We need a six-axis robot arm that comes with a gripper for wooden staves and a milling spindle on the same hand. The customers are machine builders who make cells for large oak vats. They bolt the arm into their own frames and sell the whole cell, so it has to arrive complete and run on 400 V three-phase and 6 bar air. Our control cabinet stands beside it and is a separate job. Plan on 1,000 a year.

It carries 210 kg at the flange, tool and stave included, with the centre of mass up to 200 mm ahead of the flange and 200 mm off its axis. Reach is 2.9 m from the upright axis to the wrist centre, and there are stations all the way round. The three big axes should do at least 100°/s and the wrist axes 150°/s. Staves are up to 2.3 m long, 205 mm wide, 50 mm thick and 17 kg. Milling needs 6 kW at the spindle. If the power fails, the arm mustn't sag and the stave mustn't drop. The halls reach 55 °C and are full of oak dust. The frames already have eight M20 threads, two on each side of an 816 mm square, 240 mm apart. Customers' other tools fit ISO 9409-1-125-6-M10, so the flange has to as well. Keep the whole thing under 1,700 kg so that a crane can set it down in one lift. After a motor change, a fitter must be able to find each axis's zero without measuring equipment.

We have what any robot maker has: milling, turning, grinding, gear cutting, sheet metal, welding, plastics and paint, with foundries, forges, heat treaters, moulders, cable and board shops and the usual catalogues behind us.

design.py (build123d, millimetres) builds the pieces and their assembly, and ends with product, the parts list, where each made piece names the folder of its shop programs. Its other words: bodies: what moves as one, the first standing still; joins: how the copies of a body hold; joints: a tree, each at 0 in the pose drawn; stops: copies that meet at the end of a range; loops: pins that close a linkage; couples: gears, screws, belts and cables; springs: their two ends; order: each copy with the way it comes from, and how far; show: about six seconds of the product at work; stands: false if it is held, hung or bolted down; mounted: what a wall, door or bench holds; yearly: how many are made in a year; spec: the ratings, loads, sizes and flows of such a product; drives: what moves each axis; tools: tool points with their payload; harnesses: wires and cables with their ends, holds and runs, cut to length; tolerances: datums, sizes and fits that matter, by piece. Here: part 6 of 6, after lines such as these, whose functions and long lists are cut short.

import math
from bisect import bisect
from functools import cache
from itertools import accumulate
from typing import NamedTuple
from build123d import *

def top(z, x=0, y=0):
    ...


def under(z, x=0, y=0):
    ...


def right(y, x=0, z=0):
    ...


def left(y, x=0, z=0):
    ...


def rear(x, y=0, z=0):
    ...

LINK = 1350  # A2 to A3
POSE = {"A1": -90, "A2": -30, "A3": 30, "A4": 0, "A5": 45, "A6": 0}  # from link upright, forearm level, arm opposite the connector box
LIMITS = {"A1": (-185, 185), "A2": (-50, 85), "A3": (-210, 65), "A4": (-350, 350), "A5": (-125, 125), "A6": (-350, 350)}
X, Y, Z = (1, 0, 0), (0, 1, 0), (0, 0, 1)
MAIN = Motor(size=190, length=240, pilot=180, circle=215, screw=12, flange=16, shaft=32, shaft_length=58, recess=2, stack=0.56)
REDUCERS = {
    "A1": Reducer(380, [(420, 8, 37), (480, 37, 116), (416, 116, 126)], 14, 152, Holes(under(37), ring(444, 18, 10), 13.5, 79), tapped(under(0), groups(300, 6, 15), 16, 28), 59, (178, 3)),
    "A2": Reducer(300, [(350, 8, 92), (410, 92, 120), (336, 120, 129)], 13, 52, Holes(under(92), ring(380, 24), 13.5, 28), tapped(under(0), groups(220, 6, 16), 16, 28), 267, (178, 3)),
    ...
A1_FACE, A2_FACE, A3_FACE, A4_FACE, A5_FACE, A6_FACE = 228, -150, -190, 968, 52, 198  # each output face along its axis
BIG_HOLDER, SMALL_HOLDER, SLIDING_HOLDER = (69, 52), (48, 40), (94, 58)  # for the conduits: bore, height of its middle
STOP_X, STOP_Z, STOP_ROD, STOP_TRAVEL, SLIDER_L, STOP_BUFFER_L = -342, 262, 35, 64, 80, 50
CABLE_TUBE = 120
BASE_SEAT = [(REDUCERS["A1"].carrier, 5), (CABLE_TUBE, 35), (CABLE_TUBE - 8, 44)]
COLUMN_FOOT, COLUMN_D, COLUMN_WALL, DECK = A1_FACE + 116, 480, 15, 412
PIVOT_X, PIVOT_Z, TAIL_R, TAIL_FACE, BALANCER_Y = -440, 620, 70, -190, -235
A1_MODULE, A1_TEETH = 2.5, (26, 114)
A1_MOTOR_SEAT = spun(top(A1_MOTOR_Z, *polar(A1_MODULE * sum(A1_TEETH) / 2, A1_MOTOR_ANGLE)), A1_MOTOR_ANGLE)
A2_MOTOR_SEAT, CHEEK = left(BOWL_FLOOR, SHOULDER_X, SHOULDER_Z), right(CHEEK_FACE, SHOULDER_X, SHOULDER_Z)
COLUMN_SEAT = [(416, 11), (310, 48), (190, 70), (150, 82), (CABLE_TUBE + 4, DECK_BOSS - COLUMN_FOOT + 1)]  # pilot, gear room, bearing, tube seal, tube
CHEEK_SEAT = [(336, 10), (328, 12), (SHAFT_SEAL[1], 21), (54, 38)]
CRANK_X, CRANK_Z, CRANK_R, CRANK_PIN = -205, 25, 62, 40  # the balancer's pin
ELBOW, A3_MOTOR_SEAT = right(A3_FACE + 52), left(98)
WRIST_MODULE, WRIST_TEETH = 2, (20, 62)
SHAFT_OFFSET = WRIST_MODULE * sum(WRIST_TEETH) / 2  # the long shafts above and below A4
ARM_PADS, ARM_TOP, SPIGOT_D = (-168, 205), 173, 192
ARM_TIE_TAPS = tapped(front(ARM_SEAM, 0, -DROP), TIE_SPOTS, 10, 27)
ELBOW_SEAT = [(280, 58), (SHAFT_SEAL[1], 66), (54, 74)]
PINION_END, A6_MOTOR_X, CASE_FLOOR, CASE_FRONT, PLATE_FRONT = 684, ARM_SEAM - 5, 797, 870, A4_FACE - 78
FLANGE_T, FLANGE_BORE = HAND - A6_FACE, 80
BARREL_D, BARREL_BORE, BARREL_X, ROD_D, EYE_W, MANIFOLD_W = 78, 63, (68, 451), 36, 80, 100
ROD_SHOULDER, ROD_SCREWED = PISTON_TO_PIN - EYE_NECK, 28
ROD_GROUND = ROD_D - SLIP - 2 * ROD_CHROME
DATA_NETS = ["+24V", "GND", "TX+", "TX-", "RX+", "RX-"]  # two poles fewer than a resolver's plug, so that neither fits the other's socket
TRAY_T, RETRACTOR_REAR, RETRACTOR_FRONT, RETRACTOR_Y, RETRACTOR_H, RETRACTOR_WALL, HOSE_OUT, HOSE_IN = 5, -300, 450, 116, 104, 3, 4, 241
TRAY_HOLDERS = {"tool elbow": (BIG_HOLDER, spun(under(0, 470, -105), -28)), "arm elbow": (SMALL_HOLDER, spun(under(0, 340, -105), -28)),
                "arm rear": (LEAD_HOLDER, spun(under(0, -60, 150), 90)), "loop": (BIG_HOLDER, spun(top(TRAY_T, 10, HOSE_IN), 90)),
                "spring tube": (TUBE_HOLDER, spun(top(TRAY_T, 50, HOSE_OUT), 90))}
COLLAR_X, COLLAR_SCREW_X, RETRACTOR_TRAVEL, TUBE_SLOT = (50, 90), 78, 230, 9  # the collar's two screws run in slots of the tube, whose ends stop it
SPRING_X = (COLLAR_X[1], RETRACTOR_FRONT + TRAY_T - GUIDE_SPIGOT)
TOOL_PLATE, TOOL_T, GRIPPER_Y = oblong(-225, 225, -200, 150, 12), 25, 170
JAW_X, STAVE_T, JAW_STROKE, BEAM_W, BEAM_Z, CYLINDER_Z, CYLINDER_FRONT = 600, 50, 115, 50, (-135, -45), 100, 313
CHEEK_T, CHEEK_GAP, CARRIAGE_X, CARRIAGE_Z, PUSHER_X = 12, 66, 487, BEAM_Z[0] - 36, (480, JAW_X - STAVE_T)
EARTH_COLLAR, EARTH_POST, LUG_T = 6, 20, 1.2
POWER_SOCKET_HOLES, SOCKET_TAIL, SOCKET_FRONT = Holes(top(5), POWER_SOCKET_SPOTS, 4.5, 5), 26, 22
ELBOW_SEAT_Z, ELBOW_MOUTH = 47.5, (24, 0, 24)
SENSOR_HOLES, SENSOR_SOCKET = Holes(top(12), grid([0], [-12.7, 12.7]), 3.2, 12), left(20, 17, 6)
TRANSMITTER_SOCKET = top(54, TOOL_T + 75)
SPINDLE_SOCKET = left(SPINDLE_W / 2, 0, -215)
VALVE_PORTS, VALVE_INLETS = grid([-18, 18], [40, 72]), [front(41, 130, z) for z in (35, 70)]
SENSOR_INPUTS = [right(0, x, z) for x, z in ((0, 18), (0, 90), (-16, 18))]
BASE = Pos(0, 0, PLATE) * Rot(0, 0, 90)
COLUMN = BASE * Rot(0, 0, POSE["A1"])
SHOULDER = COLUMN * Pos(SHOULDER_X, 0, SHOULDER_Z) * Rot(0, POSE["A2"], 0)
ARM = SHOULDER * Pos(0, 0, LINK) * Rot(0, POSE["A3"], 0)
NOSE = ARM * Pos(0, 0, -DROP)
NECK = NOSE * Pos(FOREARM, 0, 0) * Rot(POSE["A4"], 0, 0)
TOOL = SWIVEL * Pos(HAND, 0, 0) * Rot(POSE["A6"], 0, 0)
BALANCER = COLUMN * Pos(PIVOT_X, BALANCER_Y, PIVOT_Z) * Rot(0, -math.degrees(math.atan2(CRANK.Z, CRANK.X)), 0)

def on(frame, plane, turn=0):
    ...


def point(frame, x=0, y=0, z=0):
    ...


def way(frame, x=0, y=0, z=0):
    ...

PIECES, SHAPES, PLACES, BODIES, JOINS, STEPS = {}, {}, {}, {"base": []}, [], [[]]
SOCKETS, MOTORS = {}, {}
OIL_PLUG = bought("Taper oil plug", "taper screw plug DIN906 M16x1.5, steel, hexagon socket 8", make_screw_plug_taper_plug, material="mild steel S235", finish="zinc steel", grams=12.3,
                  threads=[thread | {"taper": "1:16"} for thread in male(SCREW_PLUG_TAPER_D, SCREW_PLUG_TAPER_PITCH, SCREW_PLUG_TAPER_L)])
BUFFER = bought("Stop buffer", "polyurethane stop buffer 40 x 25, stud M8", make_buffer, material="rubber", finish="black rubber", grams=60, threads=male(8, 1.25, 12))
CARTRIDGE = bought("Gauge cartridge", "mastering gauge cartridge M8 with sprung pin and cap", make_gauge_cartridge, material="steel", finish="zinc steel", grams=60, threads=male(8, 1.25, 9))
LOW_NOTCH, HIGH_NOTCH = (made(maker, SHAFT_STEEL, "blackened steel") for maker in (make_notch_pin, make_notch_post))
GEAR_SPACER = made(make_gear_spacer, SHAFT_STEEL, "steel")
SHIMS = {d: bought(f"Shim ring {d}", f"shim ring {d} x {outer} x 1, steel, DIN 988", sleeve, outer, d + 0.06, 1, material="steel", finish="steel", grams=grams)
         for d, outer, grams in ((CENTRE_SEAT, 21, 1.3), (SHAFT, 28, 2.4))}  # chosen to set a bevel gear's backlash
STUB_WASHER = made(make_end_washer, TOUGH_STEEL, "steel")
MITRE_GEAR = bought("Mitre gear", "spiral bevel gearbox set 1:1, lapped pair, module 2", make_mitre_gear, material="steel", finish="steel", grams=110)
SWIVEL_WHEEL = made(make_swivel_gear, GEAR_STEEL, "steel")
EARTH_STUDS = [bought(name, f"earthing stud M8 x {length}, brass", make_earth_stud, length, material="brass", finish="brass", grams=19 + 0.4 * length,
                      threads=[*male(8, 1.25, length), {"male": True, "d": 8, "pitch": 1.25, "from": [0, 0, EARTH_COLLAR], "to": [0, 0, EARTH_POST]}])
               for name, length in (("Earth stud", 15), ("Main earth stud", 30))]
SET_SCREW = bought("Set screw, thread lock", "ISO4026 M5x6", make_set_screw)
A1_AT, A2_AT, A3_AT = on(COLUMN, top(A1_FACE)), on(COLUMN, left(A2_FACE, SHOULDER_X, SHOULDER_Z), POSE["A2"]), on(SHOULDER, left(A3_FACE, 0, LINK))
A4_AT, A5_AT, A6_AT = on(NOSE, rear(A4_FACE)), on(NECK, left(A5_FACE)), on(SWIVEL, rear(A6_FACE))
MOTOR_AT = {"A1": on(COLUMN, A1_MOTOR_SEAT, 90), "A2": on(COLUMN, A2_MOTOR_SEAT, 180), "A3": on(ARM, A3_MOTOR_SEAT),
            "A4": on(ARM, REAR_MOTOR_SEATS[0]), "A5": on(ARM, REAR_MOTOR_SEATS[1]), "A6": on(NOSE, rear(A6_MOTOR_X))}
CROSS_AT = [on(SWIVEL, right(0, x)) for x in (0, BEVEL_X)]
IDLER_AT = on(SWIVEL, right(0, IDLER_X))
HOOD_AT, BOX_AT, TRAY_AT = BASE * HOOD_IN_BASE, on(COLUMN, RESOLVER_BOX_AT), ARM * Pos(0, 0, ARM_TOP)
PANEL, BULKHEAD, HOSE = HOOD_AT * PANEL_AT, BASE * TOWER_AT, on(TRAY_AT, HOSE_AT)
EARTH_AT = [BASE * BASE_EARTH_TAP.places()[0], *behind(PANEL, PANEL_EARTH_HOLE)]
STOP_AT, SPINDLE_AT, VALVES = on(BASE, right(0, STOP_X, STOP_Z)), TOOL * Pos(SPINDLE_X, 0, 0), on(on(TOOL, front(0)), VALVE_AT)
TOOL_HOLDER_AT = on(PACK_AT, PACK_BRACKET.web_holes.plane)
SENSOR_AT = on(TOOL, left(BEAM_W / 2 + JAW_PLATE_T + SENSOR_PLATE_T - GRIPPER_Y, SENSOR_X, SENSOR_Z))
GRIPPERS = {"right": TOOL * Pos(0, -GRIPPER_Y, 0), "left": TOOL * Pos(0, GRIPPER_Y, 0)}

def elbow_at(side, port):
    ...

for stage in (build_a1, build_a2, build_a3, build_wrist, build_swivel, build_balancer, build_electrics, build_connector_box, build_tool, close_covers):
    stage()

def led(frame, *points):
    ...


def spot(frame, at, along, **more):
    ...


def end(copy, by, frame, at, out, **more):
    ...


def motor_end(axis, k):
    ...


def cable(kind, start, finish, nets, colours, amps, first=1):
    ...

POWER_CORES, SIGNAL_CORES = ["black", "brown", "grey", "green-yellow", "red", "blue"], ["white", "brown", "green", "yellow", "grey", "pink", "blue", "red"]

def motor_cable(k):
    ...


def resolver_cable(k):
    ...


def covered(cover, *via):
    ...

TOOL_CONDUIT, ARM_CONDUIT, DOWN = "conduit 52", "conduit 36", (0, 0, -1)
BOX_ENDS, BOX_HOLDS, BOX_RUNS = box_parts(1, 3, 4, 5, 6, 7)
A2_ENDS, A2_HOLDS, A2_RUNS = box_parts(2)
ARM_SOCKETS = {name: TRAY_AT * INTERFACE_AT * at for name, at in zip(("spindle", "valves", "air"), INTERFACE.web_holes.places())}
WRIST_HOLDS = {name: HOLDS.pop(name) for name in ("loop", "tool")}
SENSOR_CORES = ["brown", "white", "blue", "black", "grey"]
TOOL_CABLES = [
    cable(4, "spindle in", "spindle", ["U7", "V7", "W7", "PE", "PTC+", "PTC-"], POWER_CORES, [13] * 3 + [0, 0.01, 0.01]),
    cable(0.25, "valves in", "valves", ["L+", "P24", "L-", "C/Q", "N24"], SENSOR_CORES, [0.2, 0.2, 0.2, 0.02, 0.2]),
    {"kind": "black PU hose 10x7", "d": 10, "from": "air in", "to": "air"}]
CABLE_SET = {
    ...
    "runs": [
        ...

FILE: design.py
        ["top", 525, *led(COLUMN, (10, 30, 780), (90, 180, 810), (165, 240, 770)), "gland 7"],
        ["top", 520, *led(COLUMN, (0, 40, 810), (110, 160, 865), (210, 220, 840)), "A2 power"],
        covered("braid", "top", 335, *led(COLUMN, (-132, -25, 790)), "well"),
        covered("braid", "well", 370, *led(COLUMN, (-170, 30, 790)), "box"),
        *[["box", length, f"gland {k}"] for k, length in ((1, 160), (3, 180), (4, 195), (5, 225), (6, 245))],
        *BOX_RUNS,
        ["well", 310, *led(COLUMN, (-205, 25, 520)), "A1 power"],
        ["well", 260, *led(COLUMN, (-220, 45, 530)), "A1 resolver"],
        covered(ARM_CONDUIT, "well", 745, *led(COLUMN, (-275, -55, 555), (-325, -160, 530), (-305, -275, 490), (-200, -334, 455)), "arm side"),
        covered(ARM_CONDUIT, "arm side", 700, *led(COLUMN, (130, -349, 426), (290, -375, 435), (378, -348, 568)), "arm low"),
        covered(ARM_CONDUIT, "arm low", 2000, *led(SHOULDER, (0, -240, 200), (0, -250, 700), (0, -275, 1200)), *led(ARM, (10, -340, 10), (130, -395, 115), (300, -330, 140)), "arm elbow"),
        covered(ARM_CONDUIT, "arm elbow", 70, "elbow"),
        *[["elbow", length, *led(ARM, (280, 130, 100), (280, 280, 20)), f"A3 {kind}"] for kind, length in (("power", 605), ("resolver", 630))],
        *[["elbow", outside, *led(ARM, (275, 110, 125), (315, 215, 55), (385, 205, -25)), f"hatch {kind}", inside, f"A6 {kind}"] for kind, outside, inside in (("power", 510, 132), ("resolver", 515, 132))],
        covered("braid", "elbow", 480, *led(ARM, (245, 90, 136), (110, 150, 136)), "arm rear"),
        covered("braid", "arm rear", 50, "rear"),
        *[["rear", length, point(ARM, -200, 125, z), name] for name, z, length in (("A4 power", 98, 215), ("A4 resolver", 80, 240), ("A5 power", 15, 350), ("A5 resolver", 0, 385))],
        covered(TOOL_CONDUIT, "top", 1020, *led(COLUMN, (-115, 20, 795), (-280, 125, 745), (-410, 205, 595), (-455, 125, 475)), "tail"),
        covered(TOOL_CONDUIT, "tail", 690, *led(COLUMN, (-440, -230, 470), (-270, -400, 485)), "tool side"),
        covered(TOOL_CONDUIT, "tool side", 770, *led(SHOULDER, (-305, -440, -41), (-153, -453, -56), (-35, -453, 35)), "tool low"),
        # The link's upper holder lets the conduit slide and tilt, so it bows a little between the holders
        covered(TOOL_CONDUIT, "tool low", 1870, *led(SHOULDER, (35, -453, 650), (0, -456, 1080)),
                *led(ARM, (105, -479, -80), (150, -500, 30), (250, -495, 115), (380, -440, 130), (490, -310, 124)), "tool elbow"),
        covered(TOOL_CONDUIT, "tool elbow", 38, "mouth"),
        *[["mouth", length, *led(TRAY_AT, (405, 60, -30), (375, y, 35)), name] for name, y, length in (("spindle", 165, 430), ("valves", 140, 405), ("air", 200, 475))]],
    "cables": [
        *[motor_cable(k) for k in range(1, 7)],
        *[resolver_cable(k) for k in (1, 3, 4, 5, 6)],
        cable(0.14, "data", "J7", DATA_NETS, SIGNAL_CORES, [0.2, 0.2] + [0.03] * 4),
        *TOOL_CABLES]}
PACK_BOW = [(580, 45, 200), (690, 230, 130), (790, 520, 50), (950, 760, 0), (1130, 680, -40), (1100, 420, -90)]
WRIST_PACK = {
    "name": "Wrist dress pack",
    "after": "Cutter-1",
    "ends": {
        **{f"{name} in": end(copy, by, ARM_SOCKETS[name], (0, 0, SOCKET_FRONT), Z)
           for name, copy, by in (("spindle", "Spindle socket-1", "M23 6"), ("valves", "Valve socket-1", "M12 5"), ("air", "Air bulkhead-1", "fitting"))},
        "spindle": end("Spindle motor-1", "M23 6", on(SPINDLE_AT, SPINDLE_SOCKET), (0, 0, 16), Z, exit=way(TOOL, x=-1)),
        "valves": end("Valve terminal-1", "M12 5", on(VALVES, VALVE_INLETS[0]), (0, 0, 12), Z),
        "air": end("Valve terminal-1", "fitting", on(VALVES, VALVE_INLETS[1]), (0, 0, 12), Z)},
    "holds": {
        **WRIST_HOLDS,
        "mouth": spot(on(TRAY_AT, TRAY_HOLDERS["loop"][1]), (0, -38, BIG_HOLDER[1]), Y),
        "collar": spot(HOSE, (0, 0, sum(COLLAR_X) / 2), Z, by="Spring collar-1"),
        "head": spot(TOOL_HOLDER_AT, (0, 30, BIG_HOLDER[1]), Y)},
    "runs": [
        *[[name, length, "mouth"] for name, length in (("spindle in", 94), ("valves in", 133), ("air in", 166))],
        covered(TOOL_CONDUIT, "mouth", 38, "loop"),
        covered(TOOL_CONDUIT, "loop", 745, *led(TRAY_AT, (-130, 252, 57), (-248, 128, 57), (-130, 2, 55), (0, HOSE_OUT, 55)), "collar"),
        # 2,175 mm lie ahead of the guide, enough for two turns round the wrist, and the retractor gives 230 more.
        # The joints list the bare wrist's ranges; with the gripper on, the controller keeps cutter and stave off the arm and its conduit
        covered(TOOL_CONDUIT, "collar", 2560, *led(HOSE, *[(0, 0, x) for x in (170, 270, 370, 470)]), *led(ARM, *PACK_BOW), point(TOOL_HOLDER_AT, 0, -90, BIG_HOLDER[1]), "tool"),
        covered(TOOL_CONDUIT, "tool", 30, "head"),
        ["head", 210, point(TOOL, 20, 118, -228), "spindle"],
        *[["head", length, *led(TOOL, (-25, 80, -215), (x, -10, -170)), name] for name, x, length in (("valves", -35, 280), ("air", -70, 330))]],
    "cables": TOOL_CABLES}
A2_RESOLVER = {
    "name": "A2 resolver", "after": "Cutter-1", "ends": {**A2_ENDS, "A2 resolver": motor_end("A2", 1)}, "holds": A2_HOLDS,
    "runs": [*A2_RUNS, ["gland 2", 370, *led(COLUMN, (80, 270, 770), (160, 205, 850), (222, 178, 830)), "A2 resolver"]], "cables": [resolver_cable(2)]}


def air_hose(k, side, port, colour, length, *points):
    x, z = VALVE_PORTS[k]
    ends = {"valve": end("Valve terminal-1", "fitting", on(VALVES, right(0, x, z)), (0, 0, 12), Z),
            "cylinder": end(f"Air elbow-{1 + port + 2 * (side == 'left')}", "fitting", elbow_at(side, port), ELBOW_MOUTH, X)}
    run = ["valve", length, point(VALVES, x, -120, z), *led(TOOL, *points), "cylinder"]
    return {"name": f"Air hose {k + 1}", "after": "Cutter-1", "ends": ends, "runs": [run], "cables": [{"kind": f"{colour} PU hose 8x6", "d": 8, "from": "valve", "to": "cylinder"}]}


def sensor_lead(k, signals, sensor, *via, holds=()):
    ends = {"valve": end("Valve terminal-1", "M8 4", on(VALVES, SENSOR_INPUTS[k]), (0, 0, 8), Z, keyed="by a coloured ring"), "sensor": sensor | {"keyed": "by its lead's length"}}
    nets = ["L+", f"{signals[0]}{k + 1}", "L-", f"{signals[1]}{k + 1}"]
    return {"name": f"Sensor lead {k + 1}", "after": "Cutter-1", "ends": ends, "holds": dict(holds), "runs": [["valve", *via, "sensor"]],
            "cables": [cable(0.25, "valve", "sensor", nets, SENSOR_CORES, [0.05] * 4) | {"kind": "4x0.25 grey robot cable"}]}


def transmitter_lead(k, side, exit, length, *points):
    frame = on(GRIPPERS[side] * Pos(0, 0, CYLINDER_Z), TRANSMITTER_SOCKET)
    return sensor_lead(k, ("POSITION", "OPEN"), end(f"Position transmitter-{k + 1}", "M8 4", frame, (0, 0, 8), Z, exit=way(TOOL, *exit)), length, *led(TOOL, *points))


AIR_HOSES = [
    air_hose(0, "right", 1, "light grey", 485, (0, -204, 171), (160, -200, 171)),
    air_hose(1, "left", 1, "black", 845, (-25, -165, 190), (58, -90, 184), (62, 110, 184), (150, 205, 178), (235, 222, 171)),
    air_hose(2, "right", 0, "light grey", 225, (-20, -168, 164)),
    air_hose(3, "left", 0, "light grey", 535, (-25, -145, 168), (40, -70, 171))]
BEAM_TOP = BEAM_Z[1] + 2.6
STAVE_LEAD = sensor_lead(
    2, ("STAVE", "TEACH"), end("Stave sensor-1", "M8 4", on(SENSOR_AT, SENSOR_SOCKET), (0, 0, 9), Z),
    395, *led(TOOL, (-10, -240, 85), (70, -238, 10), (130, -200, -20)), "root", 120, "middle", 120, "beam", 90, "front", 270, *led(TOOL, (590, -125, -30), (668, -122, 0), (690, -126, 60)),
    holds={name: spot(TOOL, (x, -GRIPPER_Y, BEAM_TOP), X, by="tape", on="Gripper beam-1") for name, x in (("root", 230), ("middle", 350), ("beam", 470), ("front", 560))})
SENSOR_LEADS = [transmitter_lead(0, "right", (-1, -0.4, 0), 265, (-18, -186, 120), (20, -190, 182)),
                transmitter_lead(1, "left", (-0.5, -1, 0), 605, (-88, -175, 130), (-20, -140, 196), (76, -70, 170), (78, 90, 170)), STAVE_LEAD]
EARTH_LEAD = {
    "name": "Earth lead", "after": "Cutter-1",
    "ends": {name: end(f"{EARTH_STUDS[k]}-1", "ring M8", EARTH_AT[k], (0, 0, EARTH_COLLAR), out, row=way(EARTH_AT[k], *Z)) for k, (name, out) in enumerate((("base", X), ("panel", (-1, 0, 0))))},
    "runs": [["base", 190, point(BASE, -440, 170, 185), "panel"]], "wires": [["PE", "base.1", "panel.1", "10 mm2 green-yellow"]]}
HARNESSES = [CABLE_SET, WRIST_PACK, A2_RESOLVER, EARTH_LEAD, *SENSOR_LEADS, *AIR_HOSES]


# ---------------------------------------------------------------- joints and drives


def hinge(name, carrier, moves, frame, axis=(0, 0, 1), **more):
    return {"name": name, "type": "hinge", "on": carrier, "moves": moves, "at": point(frame), "axis": way(frame, *axis), **more}


def slide(name, carrier, moves, frame, axis, travel, **more):
    return hinge(name, carrier, moves, frame, axis, range=travel, **more) | {"type": "slide"}


AXES = [("A1", "base", "column", COLUMN, Z), ("A2", "column", "link", SHOULDER * Pos(0, A2_FACE, 0), Y), ("A3", "link", "forearm", ARM * Pos(0, A3_FACE, 0), Y),
        ("A4", "forearm", "neck", NOSE * Pos(A4_FACE, 0, 0), X), ("A5", "neck", "swivel", NECK, Y), ("A6", "swivel", "flange", TOOL, X)]
JOINTS = [
    *[hinge(*axis, range=[limit - POSE[axis[0]] for limit in LIMITS[axis[0]]]) for axis in AXES],
    *[hinge(body, carrier, body, frame, axis) for body, carrier, frame, axis in (
        ("A1 sun", "column", A1_AT, Z), ("A1 motor", "column", MOTOR_AT["A1"], Z), ("A2 motor", "column", MOTOR_AT["A2"], Z), ("A3 motor", "forearm", MOTOR_AT["A3"], Z),
        ("A4 sun", "forearm", A4_AT, Z), ("A4 pinion", "forearm", on(NOSE, rear(CASE_FLOOR, 0, SHAFT_OFFSET)), Z), ("A4 motor", "forearm", MOTOR_AT["A4"], Z),
        ("A5 input", "swivel", A5_AT, Z), ("A5 tube", "forearm", A4_AT, Z), ("A5 pinion", "forearm", on(NOSE, rear(CASE_FLOOR, 0, -SHAFT_OFFSET)), Z),
        ("A5 motor", "forearm", MOTOR_AT["A5"], Z),
        ("A6 input", "swivel", A6_AT, Z), ("A6 second shaft", "swivel", CROSS_AT[1], Z), ("A6 idler", "swivel", IDLER_AT, Z), ("A6 first shaft", "swivel", CROSS_AT[0], Z),
        ("A6 motor", "forearm", MOTOR_AT["A6"], Z))],
    hinge("balancer swing", "column", "balancer", BALANCER, Y),
    slide("balancer stroke", "balancer", "piston", BALANCER, X, [-16, 240]),
    slide("trailing stop", "base", "trailing stop", STOP_AT, Z, [-STOP_TRAVEL, STOP_TRAVEL]),
    slide("retractor", "forearm", "collar", HOSE * Pos(0, 0, COLLAR_SCREW_X), Z, [0, RETRACTOR_TRAVEL]),
    # Without a stave the jaws close 45 mm further
    *[slide(f"{side} jaw", "flange", f"{side} jaw", frame * Pos(CARRIAGE_X, 0, CARRIAGE_Z), X, [-JAW_STROKE, 0]) for side, frame in GRIPPERS.items()],
    hinge("spindle", "flange", "cutter", SPINDLE_AT),
]
WRIST_RATIO = WRIST_TEETH[1] / WRIST_TEETH[0]
COUPLES = [{"follows": follows, "drive": drive, "ratio": ratio, "between": list(pair), **({"unit": True} if unit else {})} for follows, drive, ratio, unit, *pair in (
    ("A1 sun", "A1", -REDUCERS["A1"].ratio, True, "A1 reducer sun shaft-1", "A1 reducer carrier-1"),
    ("A1 motor", "A1 sun", -A1_TEETH[1] / A1_TEETH[0], False, "A1 pinion-1", "A1 wheel-1"),
    ("A2 motor", "A2", REDUCERS["A2"].ratio, True, "A2 reducer input pinion-1", "A2 reducer carrier-1"),
    ("A3 motor", "A3", -REDUCERS["A3"].ratio, True, "A3 reducer input pinion-1", "A3 reducer carrier-1"),
    ("A4 sun", "A4", -REDUCERS["A4"].ratio, True, "A4 reducer sun shaft-1", "A4 reducer carrier-1"),
    ("A4 pinion", "A4 sun", -WRIST_RATIO, False, "A4 pinion-1", "A4 wheel-1"),
    ("A4 motor", "A4 pinion", 1, False, "Spline sleeve-1", "A4 pinion-1"),
    ("A5 input", "A5", -REDUCERS["A5"].ratio, True, "A5 reducer bevel wheel-1", "A5 reducer carrier-1"),
    ("A5 tube", "A5 input", -1.5, True, "A5 reducer bevel pinion-1", "A5 reducer bevel wheel-1"),
    ("A5 pinion", "A5 tube", -WRIST_RATIO, False, "A5 pinion-1", "A5 wheel-1"),
    ("A5 motor", "A5 pinion", 1, False, "Spline sleeve-2", "A5 pinion-1"),
    ("A6 input", "A6", -REDUCERS["A6"].ratio, True, "A6 reducer bevel wheel-1", "A6 reducer carrier-1"),
    ("A6 second shaft", "A6 input", -1, True, "A6 reducer bevel pinion-1", "A6 reducer bevel wheel-1"),
    ("A6 idler", "A6 second shaft", -1, False, "Idler gear-1", "Swivel gear-2"),
    ("A6 first shaft", "A6 idler", -1, False, "Swivel gear-1", "Idler gear-1"),
    ("A6 motor", "A6 first shaft", -1, True, "Mitre gear-1", "Mitre gear-2"))]
# At 85% through the gears, a main motor's 27 N m give 5,900, 6,100 and 5,800 N m at A1, A2 and A3; the reducers of A1 and A3 bear less.
# A2's figures leave out the balancer, which adds up to 8.2 kN m. The gripper and its stave count as part of the 210 kg.
DRIVES = [
    *[{"joint": axis, "by": MOTORS[axis], "rated": rated, "peak": peak, "speed": speed, "brake": True, **more} for axis, rated, peak, speed, more in (
        ("A1", 5500, 14000, 123, {}), ("A2", 6100, 17000, 115, {}), ("A3", 5000, 10000, 112, {}),
        ("A4", 1300, 2500, 179, {}), ("A5", 1300, 2500, 172, {"with": "A4"}), ("A6", 800, 1400, 219, {"with": "A5"}))],
    *[{"joint": f"{side} jaw", "by": [f"Air cylinder-{k}", f"Air cylinder rod-{k}"], "rated": 2700, "peak": 3000, "speed": 200} for k, side in enumerate(GRIPPERS, 1)],
    {"joint": "spindle", "by": ["Spindle motor-1", "Spindle rotor-1"], "rated": 12, "peak": 15, "speed": 36000},  # its rated 6,000 rpm
]


def seats(*bores, position=0.1):
    return {"general": "ISO 2768-mK", "features": [{"at": point(face.location, d / 2, 0, -3), "size": "H7", "position": position, "ra": 1.6} for face, d in bores]}


def copies(name):
    maker, *sizes = SHAPES[name]
    shape = maker(*sizes)
    return [at * shape for at in PLACES[name]]


if __name__ == "__main__":
    assembly = Compound(children=[
        *copies("Base plate"),  # Base plate
        *copies("Round pin 20x50"),  # Round pin 20x50
        *copies("Diamond pin 20x50"),  # Diamond pin 20x50
        *copies("Floor sheet"),  # Floor sheet
        *copies("Screw M6x12, thread lock"),  # Screw M6x12, thread lock
        *copies("Column"),  # Column
        *copies("Shaft seal 120x150x12"),  # Shaft seal 120x150x12
        *copies("A1 reducer sun shaft"),  # A1 reducer sun shaft
        *copies("A1 reducer input bearing"),  # A1 reducer input bearing
        *copies("A1 reducer carrier O-ring"),  # A1 reducer carrier O-ring
        *copies("A1 reducer case O-ring"),  # A1 reducer case O-ring
        *copies("A1 reducer case"),  # A1 reducer case
        *copies("A1 reducer carrier"),  # A1 reducer carrier

        *copies("A1 reducer main bearing"),  # A1 reducer main bearing
        *copies("A1 reducer seal"),  # A1 reducer seal
        *copies("A1 wheel"),  # A1 wheel
        *copies("Bearing 61830 inner ring"),  # Bearing 61830 inner ring
        *copies("Bearing 61830 outer ring"),  # Bearing 61830 outer ring
        *copies("Screw M12x100"),  # Screw M12x100
        *copies("Stop dog"),  # Stop dog
        *copies("Screw M12x120"),  # Screw M12x120
        *copies("Gauge arm"),  # Gauge arm
        *copies("Gauge cartridge"),  # Gauge cartridge
        *copies("Taper oil plug"),  # Taper oil plug
        *copies("Base"),  # Base
        *copies("Cable tube"),  # Cable tube
        *copies("Notch pin"),  # Notch pin
        *copies("A1 buffer"),  # A1 buffer
        *copies("Stop slider"),  # Stop slider
        *copies("Slider bush"),  # Slider bush
        *copies("Stop rod"),  # Stop rod
        *copies("Screw M16x60"),  # Screw M16x60
        *copies("Washer M24"),  # Washer M24
        *copies("Foot bolt"),  # Foot bolt
        *copies("O-ring 88x4"),  # O-ring 88x4
        *copies("Main motor housing"),  # Main motor housing
        *copies("Main motor stator"),  # Main motor stator
        *copies("Main motor rotor"),  # Main motor rotor
        *copies("Main motor brake"),  # Main motor brake
        *copies("Main motor resolver"),  # Main motor resolver
        *copies("Main motor power socket"),  # Main motor power socket
        *copies("Main motor socket"),  # Main motor socket
        *copies("A1 pinion"),  # A1 pinion
        *copies("Screw M12x30, thread lock"),  # Screw M12x30, thread lock
        *copies("Shaft seal 50x72x8"),  # Shaft seal 50x72x8
        *copies("A2 reducer carrier O-ring"),  # A2 reducer carrier O-ring
        *copies("A2 reducer case O-ring"),  # A2 reducer case O-ring
        *copies("A2 reducer case"),  # A2 reducer case
        *copies("A2 reducer carrier"),  # A2 reducer carrier
        *copies("A2 reducer main bearing"),  # A2 reducer main bearing
        *copies("A2 reducer seal"),  # A2 reducer seal
        *copies("Screw M12x50"),  # Screw M12x50
        *copies("A2 reducer input pinion"),  # A2 reducer input pinion
        *copies("Screw M12x100, thread lock"),  # Screw M12x100, thread lock
        *copies("Stop buffer"),  # Stop buffer
        *copies("Link arm"),  # Link arm
        *copies("Link notch post"),  # Link notch post
        *copies("Block buffer"),  # Block buffer
        *copies("Screw M8x20, thread lock"),  # Screw M8x20, thread lock
        *copies("Forearm"),  # Forearm
        *copies("A3 reducer carrier O-ring"),  # A3 reducer carrier O-ring
        *copies("A3 reducer case O-ring"),  # A3 reducer case O-ring
        *copies("A3 reducer case"),  # A3 reducer case
        *copies("A3 reducer carrier"),  # A3 reducer carrier
        *copies("A3 reducer main bearing"),  # A3 reducer main bearing
        *copies("A3 reducer seal"),  # A3 reducer seal
        *copies("Screw M10x40"),  # Screw M10x40
        *copies("A3 reducer input pinion"),  # A3 reducer input pinion
        *copies("Wrist neck"),  # Wrist neck
        *copies("Wave washer 6207"),  # Wave washer 6207
        *copies("Tube shaft"),  # Tube shaft
        *copies("Circlip 35"),  # Circlip 35
        *copies("Bearing 3307 inner ring"),  # Bearing 3307 inner ring
        *copies("Bearing 3307 outer ring"),  # Bearing 3307 outer ring
        *copies("Spacer"),  # Spacer
        *copies("Bearing 6207 inner ring"),  # Bearing 6207 inner ring
        *copies("Bearing 6207 outer ring"),  # Bearing 6207 outer ring
        *copies("Parallel key"),  # Parallel key
        *copies("A5 reducer bevel pinion"),  # A5 reducer bevel pinion
        *copies("Shaft seal 20x30x5"),  # Shaft seal 20x30x5
        *copies("Centre shaft"),  # Centre shaft
        *copies("Bearing 6002 inner ring"),  # Bearing 6002 inner ring
        *copies("Bearing 6002 outer ring"),  # Bearing 6002 outer ring
        *copies("Snap ring 32"),  # Snap ring 32
        *copies("Centre spacer"),  # Centre spacer
        *copies("Shim ring 15"),  # Shim ring 15
        *copies("Stub key"),  # Stub key
        *copies("Mitre gear"),  # Mitre gear
        *copies("End washer"),  # End washer
        *copies("Screw M5x12, thread lock"),  # Screw M5x12, thread lock
        *copies("A4 reducer sun shaft"),  # A4 reducer sun shaft
        *copies("A4 reducer input bearing"),  # A4 reducer input bearing
        *copies("A4 reducer carrier O-ring"),  # A4 reducer carrier O-ring
        *copies("A4 reducer case O-ring"),  # A4 reducer case O-ring
        *copies("A4 reducer case"),  # A4 reducer case
        *copies("A4 reducer carrier"),  # A4 reducer carrier
        *copies("A4 reducer main bearing"),  # A4 reducer main bearing
        *copies("A4 reducer seal"),  # A4 reducer seal
        *copies("Notch post"),  # Notch post
        *copies("Shaft seal 35x55x8"),  # Shaft seal 35x55x8
        *copies("Screw M8x30"),  # Screw M8x30
        *copies("A5 stop pad"),  # A5 stop pad
        *copies("Bearing plate"),  # Bearing plate
        *copies("Bearing 61910 inner ring"),  # Bearing 61910 inner ring
        *copies("Bearing 61910 outer ring"),  # Bearing 61910 outer ring
        *copies("A4 wheel"),  # A4 wheel
        *copies("A5 wheel"),  # A5 wheel
        *copies("A4 pinion"),  # A4 pinion
        *copies("Bearing 6003 inner ring"),  # Bearing 6003 inner ring
        *copies("Bearing 6003 outer ring"),  # Bearing 6003 outer ring
        *copies("Bearing 6004 inner ring"),  # Bearing 6004 inner ring
        *copies("Bearing 6004 outer ring"),  # Bearing 6004 outer ring
        *copies("A5 pinion"),  # A5 pinion
        *copies("Coupling"),  # Coupling
        *copies("Set screw, thread lock"),  # Set screw, thread lock
        *copies("Wrist gear case"),  # Wrist gear case
        *copies("Shaft seal 20x35x7"),  # Shaft seal 20x35x7
        *copies("Wave washer 6004"),  # Wave washer 6004
        *copies("Round pin 8x24"),  # Round pin 8x24
        *copies("Diamond pin 8x24"),  # Diamond pin 8x24
        *copies("Wrist motor housing"),  # Wrist motor housing
        *copies("Wrist motor stator"),  # Wrist motor stator
        *copies("Wrist motor rotor"),  # Wrist motor rotor
        *copies("Wrist motor brake"),  # Wrist motor brake
        *copies("Wrist motor resolver"),  # Wrist motor resolver
        *copies("Wrist motor socket"),  # Wrist motor socket
        *copies("Screw M8x25"),  # Screw M8x25
        *copies("Screw M10x180"),  # Screw M10x180
        *copies("Drive tube"),  # Drive tube
        *copies("Drive hub"),  # Drive hub
        *copies("Spline sleeve"),  # Spline sleeve
        *copies("Wrist motor tall socket"),  # Wrist motor tall socket
        *copies("Swivel"),  # Swivel
        *copies("Trunnion"),  # Trunnion
        *copies("Bearing 3004 inner ring"),  # Bearing 3004 inner ring
        *copies("Bearing 3004 outer ring"),  # Bearing 3004 outer ring
        *copies("Snap ring 42"),  # Snap ring 42
        *copies("Shaft seal 26x42x7"),  # Shaft seal 26x42x7
        *copies("O-ring 52x2"),  # O-ring 52x2
        *copies("Cross shaft"),  # Cross shaft
        *copies("Shim ring 20"),  # Shim ring 20
        *copies("Gear spacer"),  # Gear spacer
        *copies("Screw M6x16, thread lock"),  # Screw M6x16, thread lock
        *copies("Shaft seal 60x85x8"),  # Shaft seal 60x85x8
        *copies("Bearing 16011 inner ring"),  # Bearing 16011 inner ring
        *copies("Bearing 16011 outer ring"),  # Bearing 16011 outer ring
        *copies("Circlip 55"),  # Circlip 55
        *copies("A5 reducer bevel wheel"),  # A5 reducer bevel wheel
        *copies("A5 reducer input bearing"),  # A5 reducer input bearing
        *copies("A5 reducer carrier O-ring"),  # A5 reducer carrier O-ring
        *copies("A5 reducer case O-ring"),  # A5 reducer case O-ring
        *copies("A5 reducer case"),  # A5 reducer case
        *copies("A5 reducer carrier"),  # A5 reducer carrier
        *copies("A5 reducer main bearing"),  # A5 reducer main bearing
        *copies("A5 reducer seal"),  # A5 reducer seal
        *copies("Screw M8x60"),  # Screw M8x60
        *copies("Round cover"),  # Round cover
        *copies("Bearing cartridge"),  # Bearing cartridge
        *copies("A6 reducer bevel pinion"),  # A6 reducer bevel pinion
        *copies("Swivel gear"),  # Swivel gear
        *copies("Idler pin"),  # Idler pin
        *copies("Idler gear"),  # Idler gear
        *copies("Bearing 6202 inner ring"),  # Bearing 6202 inner ring
        *copies("Bearing 6202 outer ring"),  # Bearing 6202 outer ring
        *copies("Snap ring 35"),  # Snap ring 35
        *copies("Circlip 15"),  # Circlip 15
        *copies("Oval cover"),  # Oval cover
        *copies("A6 reducer bevel wheel"),  # A6 reducer bevel wheel
        *copies("A6 reducer input bearing"),  # A6 reducer input bearing
        *copies("A6 reducer carrier O-ring"),  # A6 reducer carrier O-ring
        *copies("A6 reducer case O-ring"),  # A6 reducer case O-ring
        *copies("A6 reducer case"),  # A6 reducer case
        *copies("A6 reducer carrier"),  # A6 reducer carrier
        *copies("A6 reducer main bearing"),  # A6 reducer main bearing
        *copies("A6 reducer seal"),  # A6 reducer seal
        *copies("Tool flange"),  # Tool flange
        *copies("Balancer barrel"),  # Balancer barrel
        *copies("Thrust collar"),  # Thrust collar
        *copies("Balancer manifold"),  # Balancer manifold
        *copies("O-ring 72x3"),  # O-ring 72x3
        *copies("Piston rod"),  # Piston rod
        *copies("O-ring 22x2"),  # O-ring 22x2
        *copies("Piston"),  # Piston
        *copies("Piston seal"),  # Piston seal
        *copies("Balancer gland"),  # Balancer gland
        *copies("Rod seal"),  # Rod seal
        *copies("Rod wiper"),  # Rod wiper
        *copies("Gland seal"),  # Gland seal
        *copies("Gland nut"),  # Gland nut
        *copies("Balancer eye"),  # Balancer eye
        *copies("Bearing NNF5010-2LS inner ring"),  # Bearing NNF5010-2LS inner ring
        *copies("Bearing NNF5010-2LS outer ring"),  # Bearing NNF5010-2LS outer ring
        *copies("Pivot spacer"),  # Pivot spacer
        *copies("Rod eye"),  # Rod eye
        *copies("Bearing NNF5008-2LS inner ring"),  # Bearing NNF5008-2LS inner ring
        *copies("Bearing NNF5008-2LS outer ring"),  # Bearing NNF5008-2LS outer ring
        *copies("Crank spacer"),  # Crank spacer
        *copies("Bonded seal M22 ring"),  # Bonded seal M22 ring
        *copies("Bonded seal M22 lip"),  # Bonded seal M22 lip
        *copies("Accumulator"),  # Accumulator
        *copies("Bonded seal M12 ring"),  # Bonded seal M12 ring
        *copies("Bonded seal M12 lip"),  # Bonded seal M12 lip
        *copies("Pressure gauge"),  # Pressure gauge
        *copies("Burst plug"),  # Burst plug
        *copies("Test coupling"),  # Test coupling
        *copies("Breather"),  # Breather
        *copies("Pivot pin"),  # Pivot pin
        *copies("Washer M12"),  # Washer M12
        *copies("Screw M12x160"),  # Screw M12x160
        *copies("Pivot cap"),  # Pivot cap
        *copies("Screw M6x6, thread lock"),  # Screw M6x6, thread lock
        *copies("Crank pin"),  # Crank pin
        *copies("Resolver box"),  # Resolver box
        *copies("Standoff M3"),  # Standoff M3
        *copies("Resolver board"),  # Resolver board
        *copies("Screw M3x6, thread lock"),  # Screw M3x6, thread lock
        *copies("Cable gland"),  # Cable gland
        *copies("Mast bracket"),  # Mast bracket
        *copies("Trunk clamp"),  # Trunk clamp
        *copies("Washer M8"),  # Washer M8
        *copies("Large conduit clamp"),  # Large conduit clamp
        *copies("Side bracket"),  # Side bracket
        *copies("Screw M10x20, thread lock"),  # Screw M10x20, thread lock
        *copies("Small conduit clamp"),  # Small conduit clamp
        *copies("Riser"),  # Riser
        *copies("Screw M8x50"),  # Screw M8x50
        *copies("Conduit guide"),  # Conduit guide
        *copies("Tray stay"),  # Tray stay
        *copies("Clinch nut M6"),  # Clinch nut M6
        *copies("Screw M8x16, thread lock"),  # Screw M8x16, thread lock
        *copies("Retractor tray"),  # Retractor tray
        *copies("Hose guide"),  # Hose guide
        *copies("Screw M5x16"),  # Screw M5x16
        *copies("Lock nut M8"),  # Lock nut M8
        *copies("Lead clamp"),  # Lead clamp
        *copies("Tube clamp"),  # Tube clamp
        *copies("Spring tube"),  # Spring tube
        *copies("Retractor spring"),  # Retractor spring
        *copies("Spring collar"),  # Spring collar
        *copies("Screw M5x8, nylon patch"),  # Screw M5x8, nylon patch
        *copies("Interface bracket"),  # Interface bracket
        *copies("Spindle socket"),  # Spindle socket
        *copies("Panel nut"),  # Panel nut
        *copies("Valve socket"),  # Valve socket
        *copies("Air bulkhead"),  # Air bulkhead
        *copies("Connector bulkhead"),  # Connector bulkhead
        *copies("Clinch nut M4"),  # Clinch nut M4
        *copies("Entry clamp"),  # Entry clamp
        *copies("Screw M6x25"),  # Screw M6x25
        *copies("Earth stud"),  # Earth stud
        *copies("Connector panel"),  # Connector panel
        *copies("Motor socket"),  # Motor socket
        *copies("Screw M4x10, thread lock"),  # Screw M4x10, thread lock
        *copies("Data socket"),  # Data socket
        *copies("Main earth stud"),  # Main earth stud
        *copies("Nut M8"),  # Nut M8
        *copies("Blanking plug"),  # Blanking plug
        *copies("Centring ring"),  # Centring ring
        *copies("Dowel 10x20"),  # Dowel 10x20
        *copies("Tool plate"),  # Tool plate
        *copies("Gripper beam"),  # Gripper beam
        *copies("Rail"),  # Rail
        *copies("Rail carriage"),  # Rail carriage
        *copies("Jaw bridge"),  # Jaw bridge
        *copies("Screw M6x20"),  # Screw M6x20
        *copies("Gusset"),  # Gusset
        *copies("Screw M12x35, thread lock"),  # Screw M12x35, thread lock
        *copies("Air cylinder"),  # Air cylinder
        *copies("Position transmitter"),  # Position transmitter
        *copies("Air elbow"),  # Air elbow
        *copies("Air cylinder rod"),  # Air cylinder rod
        *copies("Screw M10x30"),  # Screw M10x30
        *copies("Gas spring"),  # Gas spring
        *copies("Gas spring rod"),  # Gas spring rod
        *copies("Rod lock nut"),  # Rod lock nut
        *copies("Moving jaw"),  # Moving jaw
        *copies("Jaw cheek"),  # Jaw cheek
        *copies("Dowel 8x24"),  # Dowel 8x24
        *copies("Jaw plate"),  # Jaw plate
        *copies("Fixed jaw"),  # Fixed jaw
        *copies("Sensor plate"),  # Sensor plate
        *copies("Valve terminal"),  # Valve terminal
        *copies("Stave sensor"),  # Stave sensor
        *copies("Washer M3"),  # Washer M3
        *copies("Screw M3x16"),  # Screw M3x16
        *copies("Jaw heel"),  # Jaw heel
        *copies("Teach tip"),  # Teach tip
        *copies("Screw M8x45"),  # Screw M8x45
        *copies("Pack bracket"),  # Pack bracket
        *copies("Spindle saddle"),  # Spindle saddle
        *copies("Spindle motor"),  # Spindle motor
        *copies("Spindle rotor"),  # Spindle rotor
        *copies("Guard plate"),  # Guard plate
        *copies("Guard post"),  # Guard post
        *copies("Screw M6x70"),  # Screw M6x70
        *copies("Lock nut M6"),  # Lock nut M6
        *copies("Screw M6x75"),  # Screw M6x75
        *copies("Cutter"),  # Cutter
        *copies("Connector hood"),  # Connector hood
        *copies("Lid gasket"),  # Lid gasket
        *copies("Resolver box lid"),  # Resolver box lid
        *copies("Hatch gasket"),  # Hatch gasket
        *copies("Hatch cover"),  # Hatch cover
        *copies("Entry frame"),  # Entry frame
        *copies("Screw M4x20"),  # Screw M4x20
        *copies("Standoff M6"),  # Standoff M6
        *copies("Retractor cover"),  # Retractor cover
        *copies("Glide pad"),  # Glide pad
        *copies("Washer M6"),  # Washer M6
        *copies("Screw M6x12, nylon patch"),  # Screw M6x12, nylon patch
        *copies("Screw M6x16, nylon patch"),  # Screw M6x16, nylon patch
        *copies("Stave"),  # Stave
    ])

product = {
    "name": "Six-axis industrial robot arm, 210 kg, 2.9 m, with stave gripper and milling spindle",
    "yearly": 1000,
    "pieces": PIECES,
    "bodies": BODIES,
    "joins": JOINS,
    "joints": JOINTS,
    "couples": COUPLES,
    "loops": [{"between": ["piston", "link"], "at": point(SHOULDER, CRANK_X, BALANCER_Y, CRANK_Z), "axis": way(SHOULDER, *Y)}],
    "stops": [
        *[{"joint": "trailing stop", "at": end * STOP_TRAVEL, "between": ["Stop slider-1", f"A1 buffer-{k}"]} for k, end in ((1, -1), (2, 1))],
        *[{"joint": "retractor", "at": end, "between": ["Screw M5x8, nylon patch-1", "Spring tube-1"]} for end in (0, RETRACTOR_TRAVEL)],
        *[{"joint": f"{side} jaw", "at": -JAW_STROKE, "between": [f"Air cylinder rod-{k}", f"Air cylinder-{k}"]} for k, side in enumerate(GRIPPERS, 1)],
        *[{"joint": f"{side} jaw", "at": 0, "between": [f"Moving jaw-{k}", "Stave-1"]} for k, side in enumerate(GRIPPERS, 1)]],
    "springs": [{"copy": "Retractor spring-1", "from": ["forearm", point(HOSE, z=SPRING_X[1])], "to": ["collar", point(HOSE, z=SPRING_X[0])]}],
    "drives": DRIVES,
    "tools": [{"on": "Tool flange-1", "at": point(TOOL), "payload_kg": 210}],
    "harnesses": HARNESSES,
    "order": STEPS[0],
    "show": [
        {"move": {"A1": -25, "A2": 45, "A3": -15, "A5": 15, "A6": -25}, "seconds": 1.6},
        {"move": {"right jaw": -JAW_STROKE, "left jaw": -JAW_STROKE}, "seconds": 0.6},
        {"move": {"right jaw": 0, "left jaw": 0}, "seconds": 0.6},
        {"move": {"A1": 70, "A2": 55, "A3": -55, "A4": 40, "A5": -15, "A6": 30, "spindle": -1440}, "seconds": 2},
        {"move": {"A1": 0, "A2": 0, "A3": 0, "A4": 0, "A5": 0, "A6": 0, "spindle": -2880}, "seconds": 1.6}],
    "tolerances": {
        "Base": seats((top(A1_FACE + 5), BASE_SEAT[0][0]), (top(A1_FACE), CABLE_TUBE)),
        "Column": seats((under(COLUMN_FOOT), COLUMN_SEAT[0][0]), (CHEEK, CHEEK_SEAT[0][0]), (A1_MOTOR_SEAT, MAIN.pilot), (A2_MOTOR_SEAT, MAIN.pilot)),
        "Link arm": seats((left(A2_FACE + 5), REDUCERS["A2"].carrier), (left(A3_FACE + 6, 0, LINK), REDUCERS["A3"].carrier), position=0.2),  # each robot's link length is calibrated
        "Tool flange": seats((top(0), FLANGE_BORE), position=0.05),
        "Forearm": seats((ELBOW, ELBOW_SEAT[0][0]), (A3_MOTOR_SEAT, MAIN.pilot), (ARM_TIE_TAPS.plane, SPIGOT_D)),
        "Piston rod": {"general": "ISO 2768-mK", "features": [{"at": [ROD_GROUND / 2, 0, ROD_SHOULDER / 2], "size": "js6", "ra": 0.2}]},  # as ground; f7 with its chrome
        "Balancer gland": {"general": "ISO 2768-mK", "features": [{"at": [ROD_D / 2, 0, BARREL_X[1]], "size": "H8", "ra": 0.8}]},
        "together": [["Gripper beam", "Jaw plate"]]},  # the dowel holes are reamed through a beam and its two plates in one jig; they stay a set
    "stands": False,
    "mounted": ["Base plate-1"],
    "spec": {"grams": 1380000, "volts": 400, "ambient": 55, "loads": [{"in": "Balancer barrel-1", "bar": 235}], "mates": [["Tool flange-1", "PCD 125"]]},
}
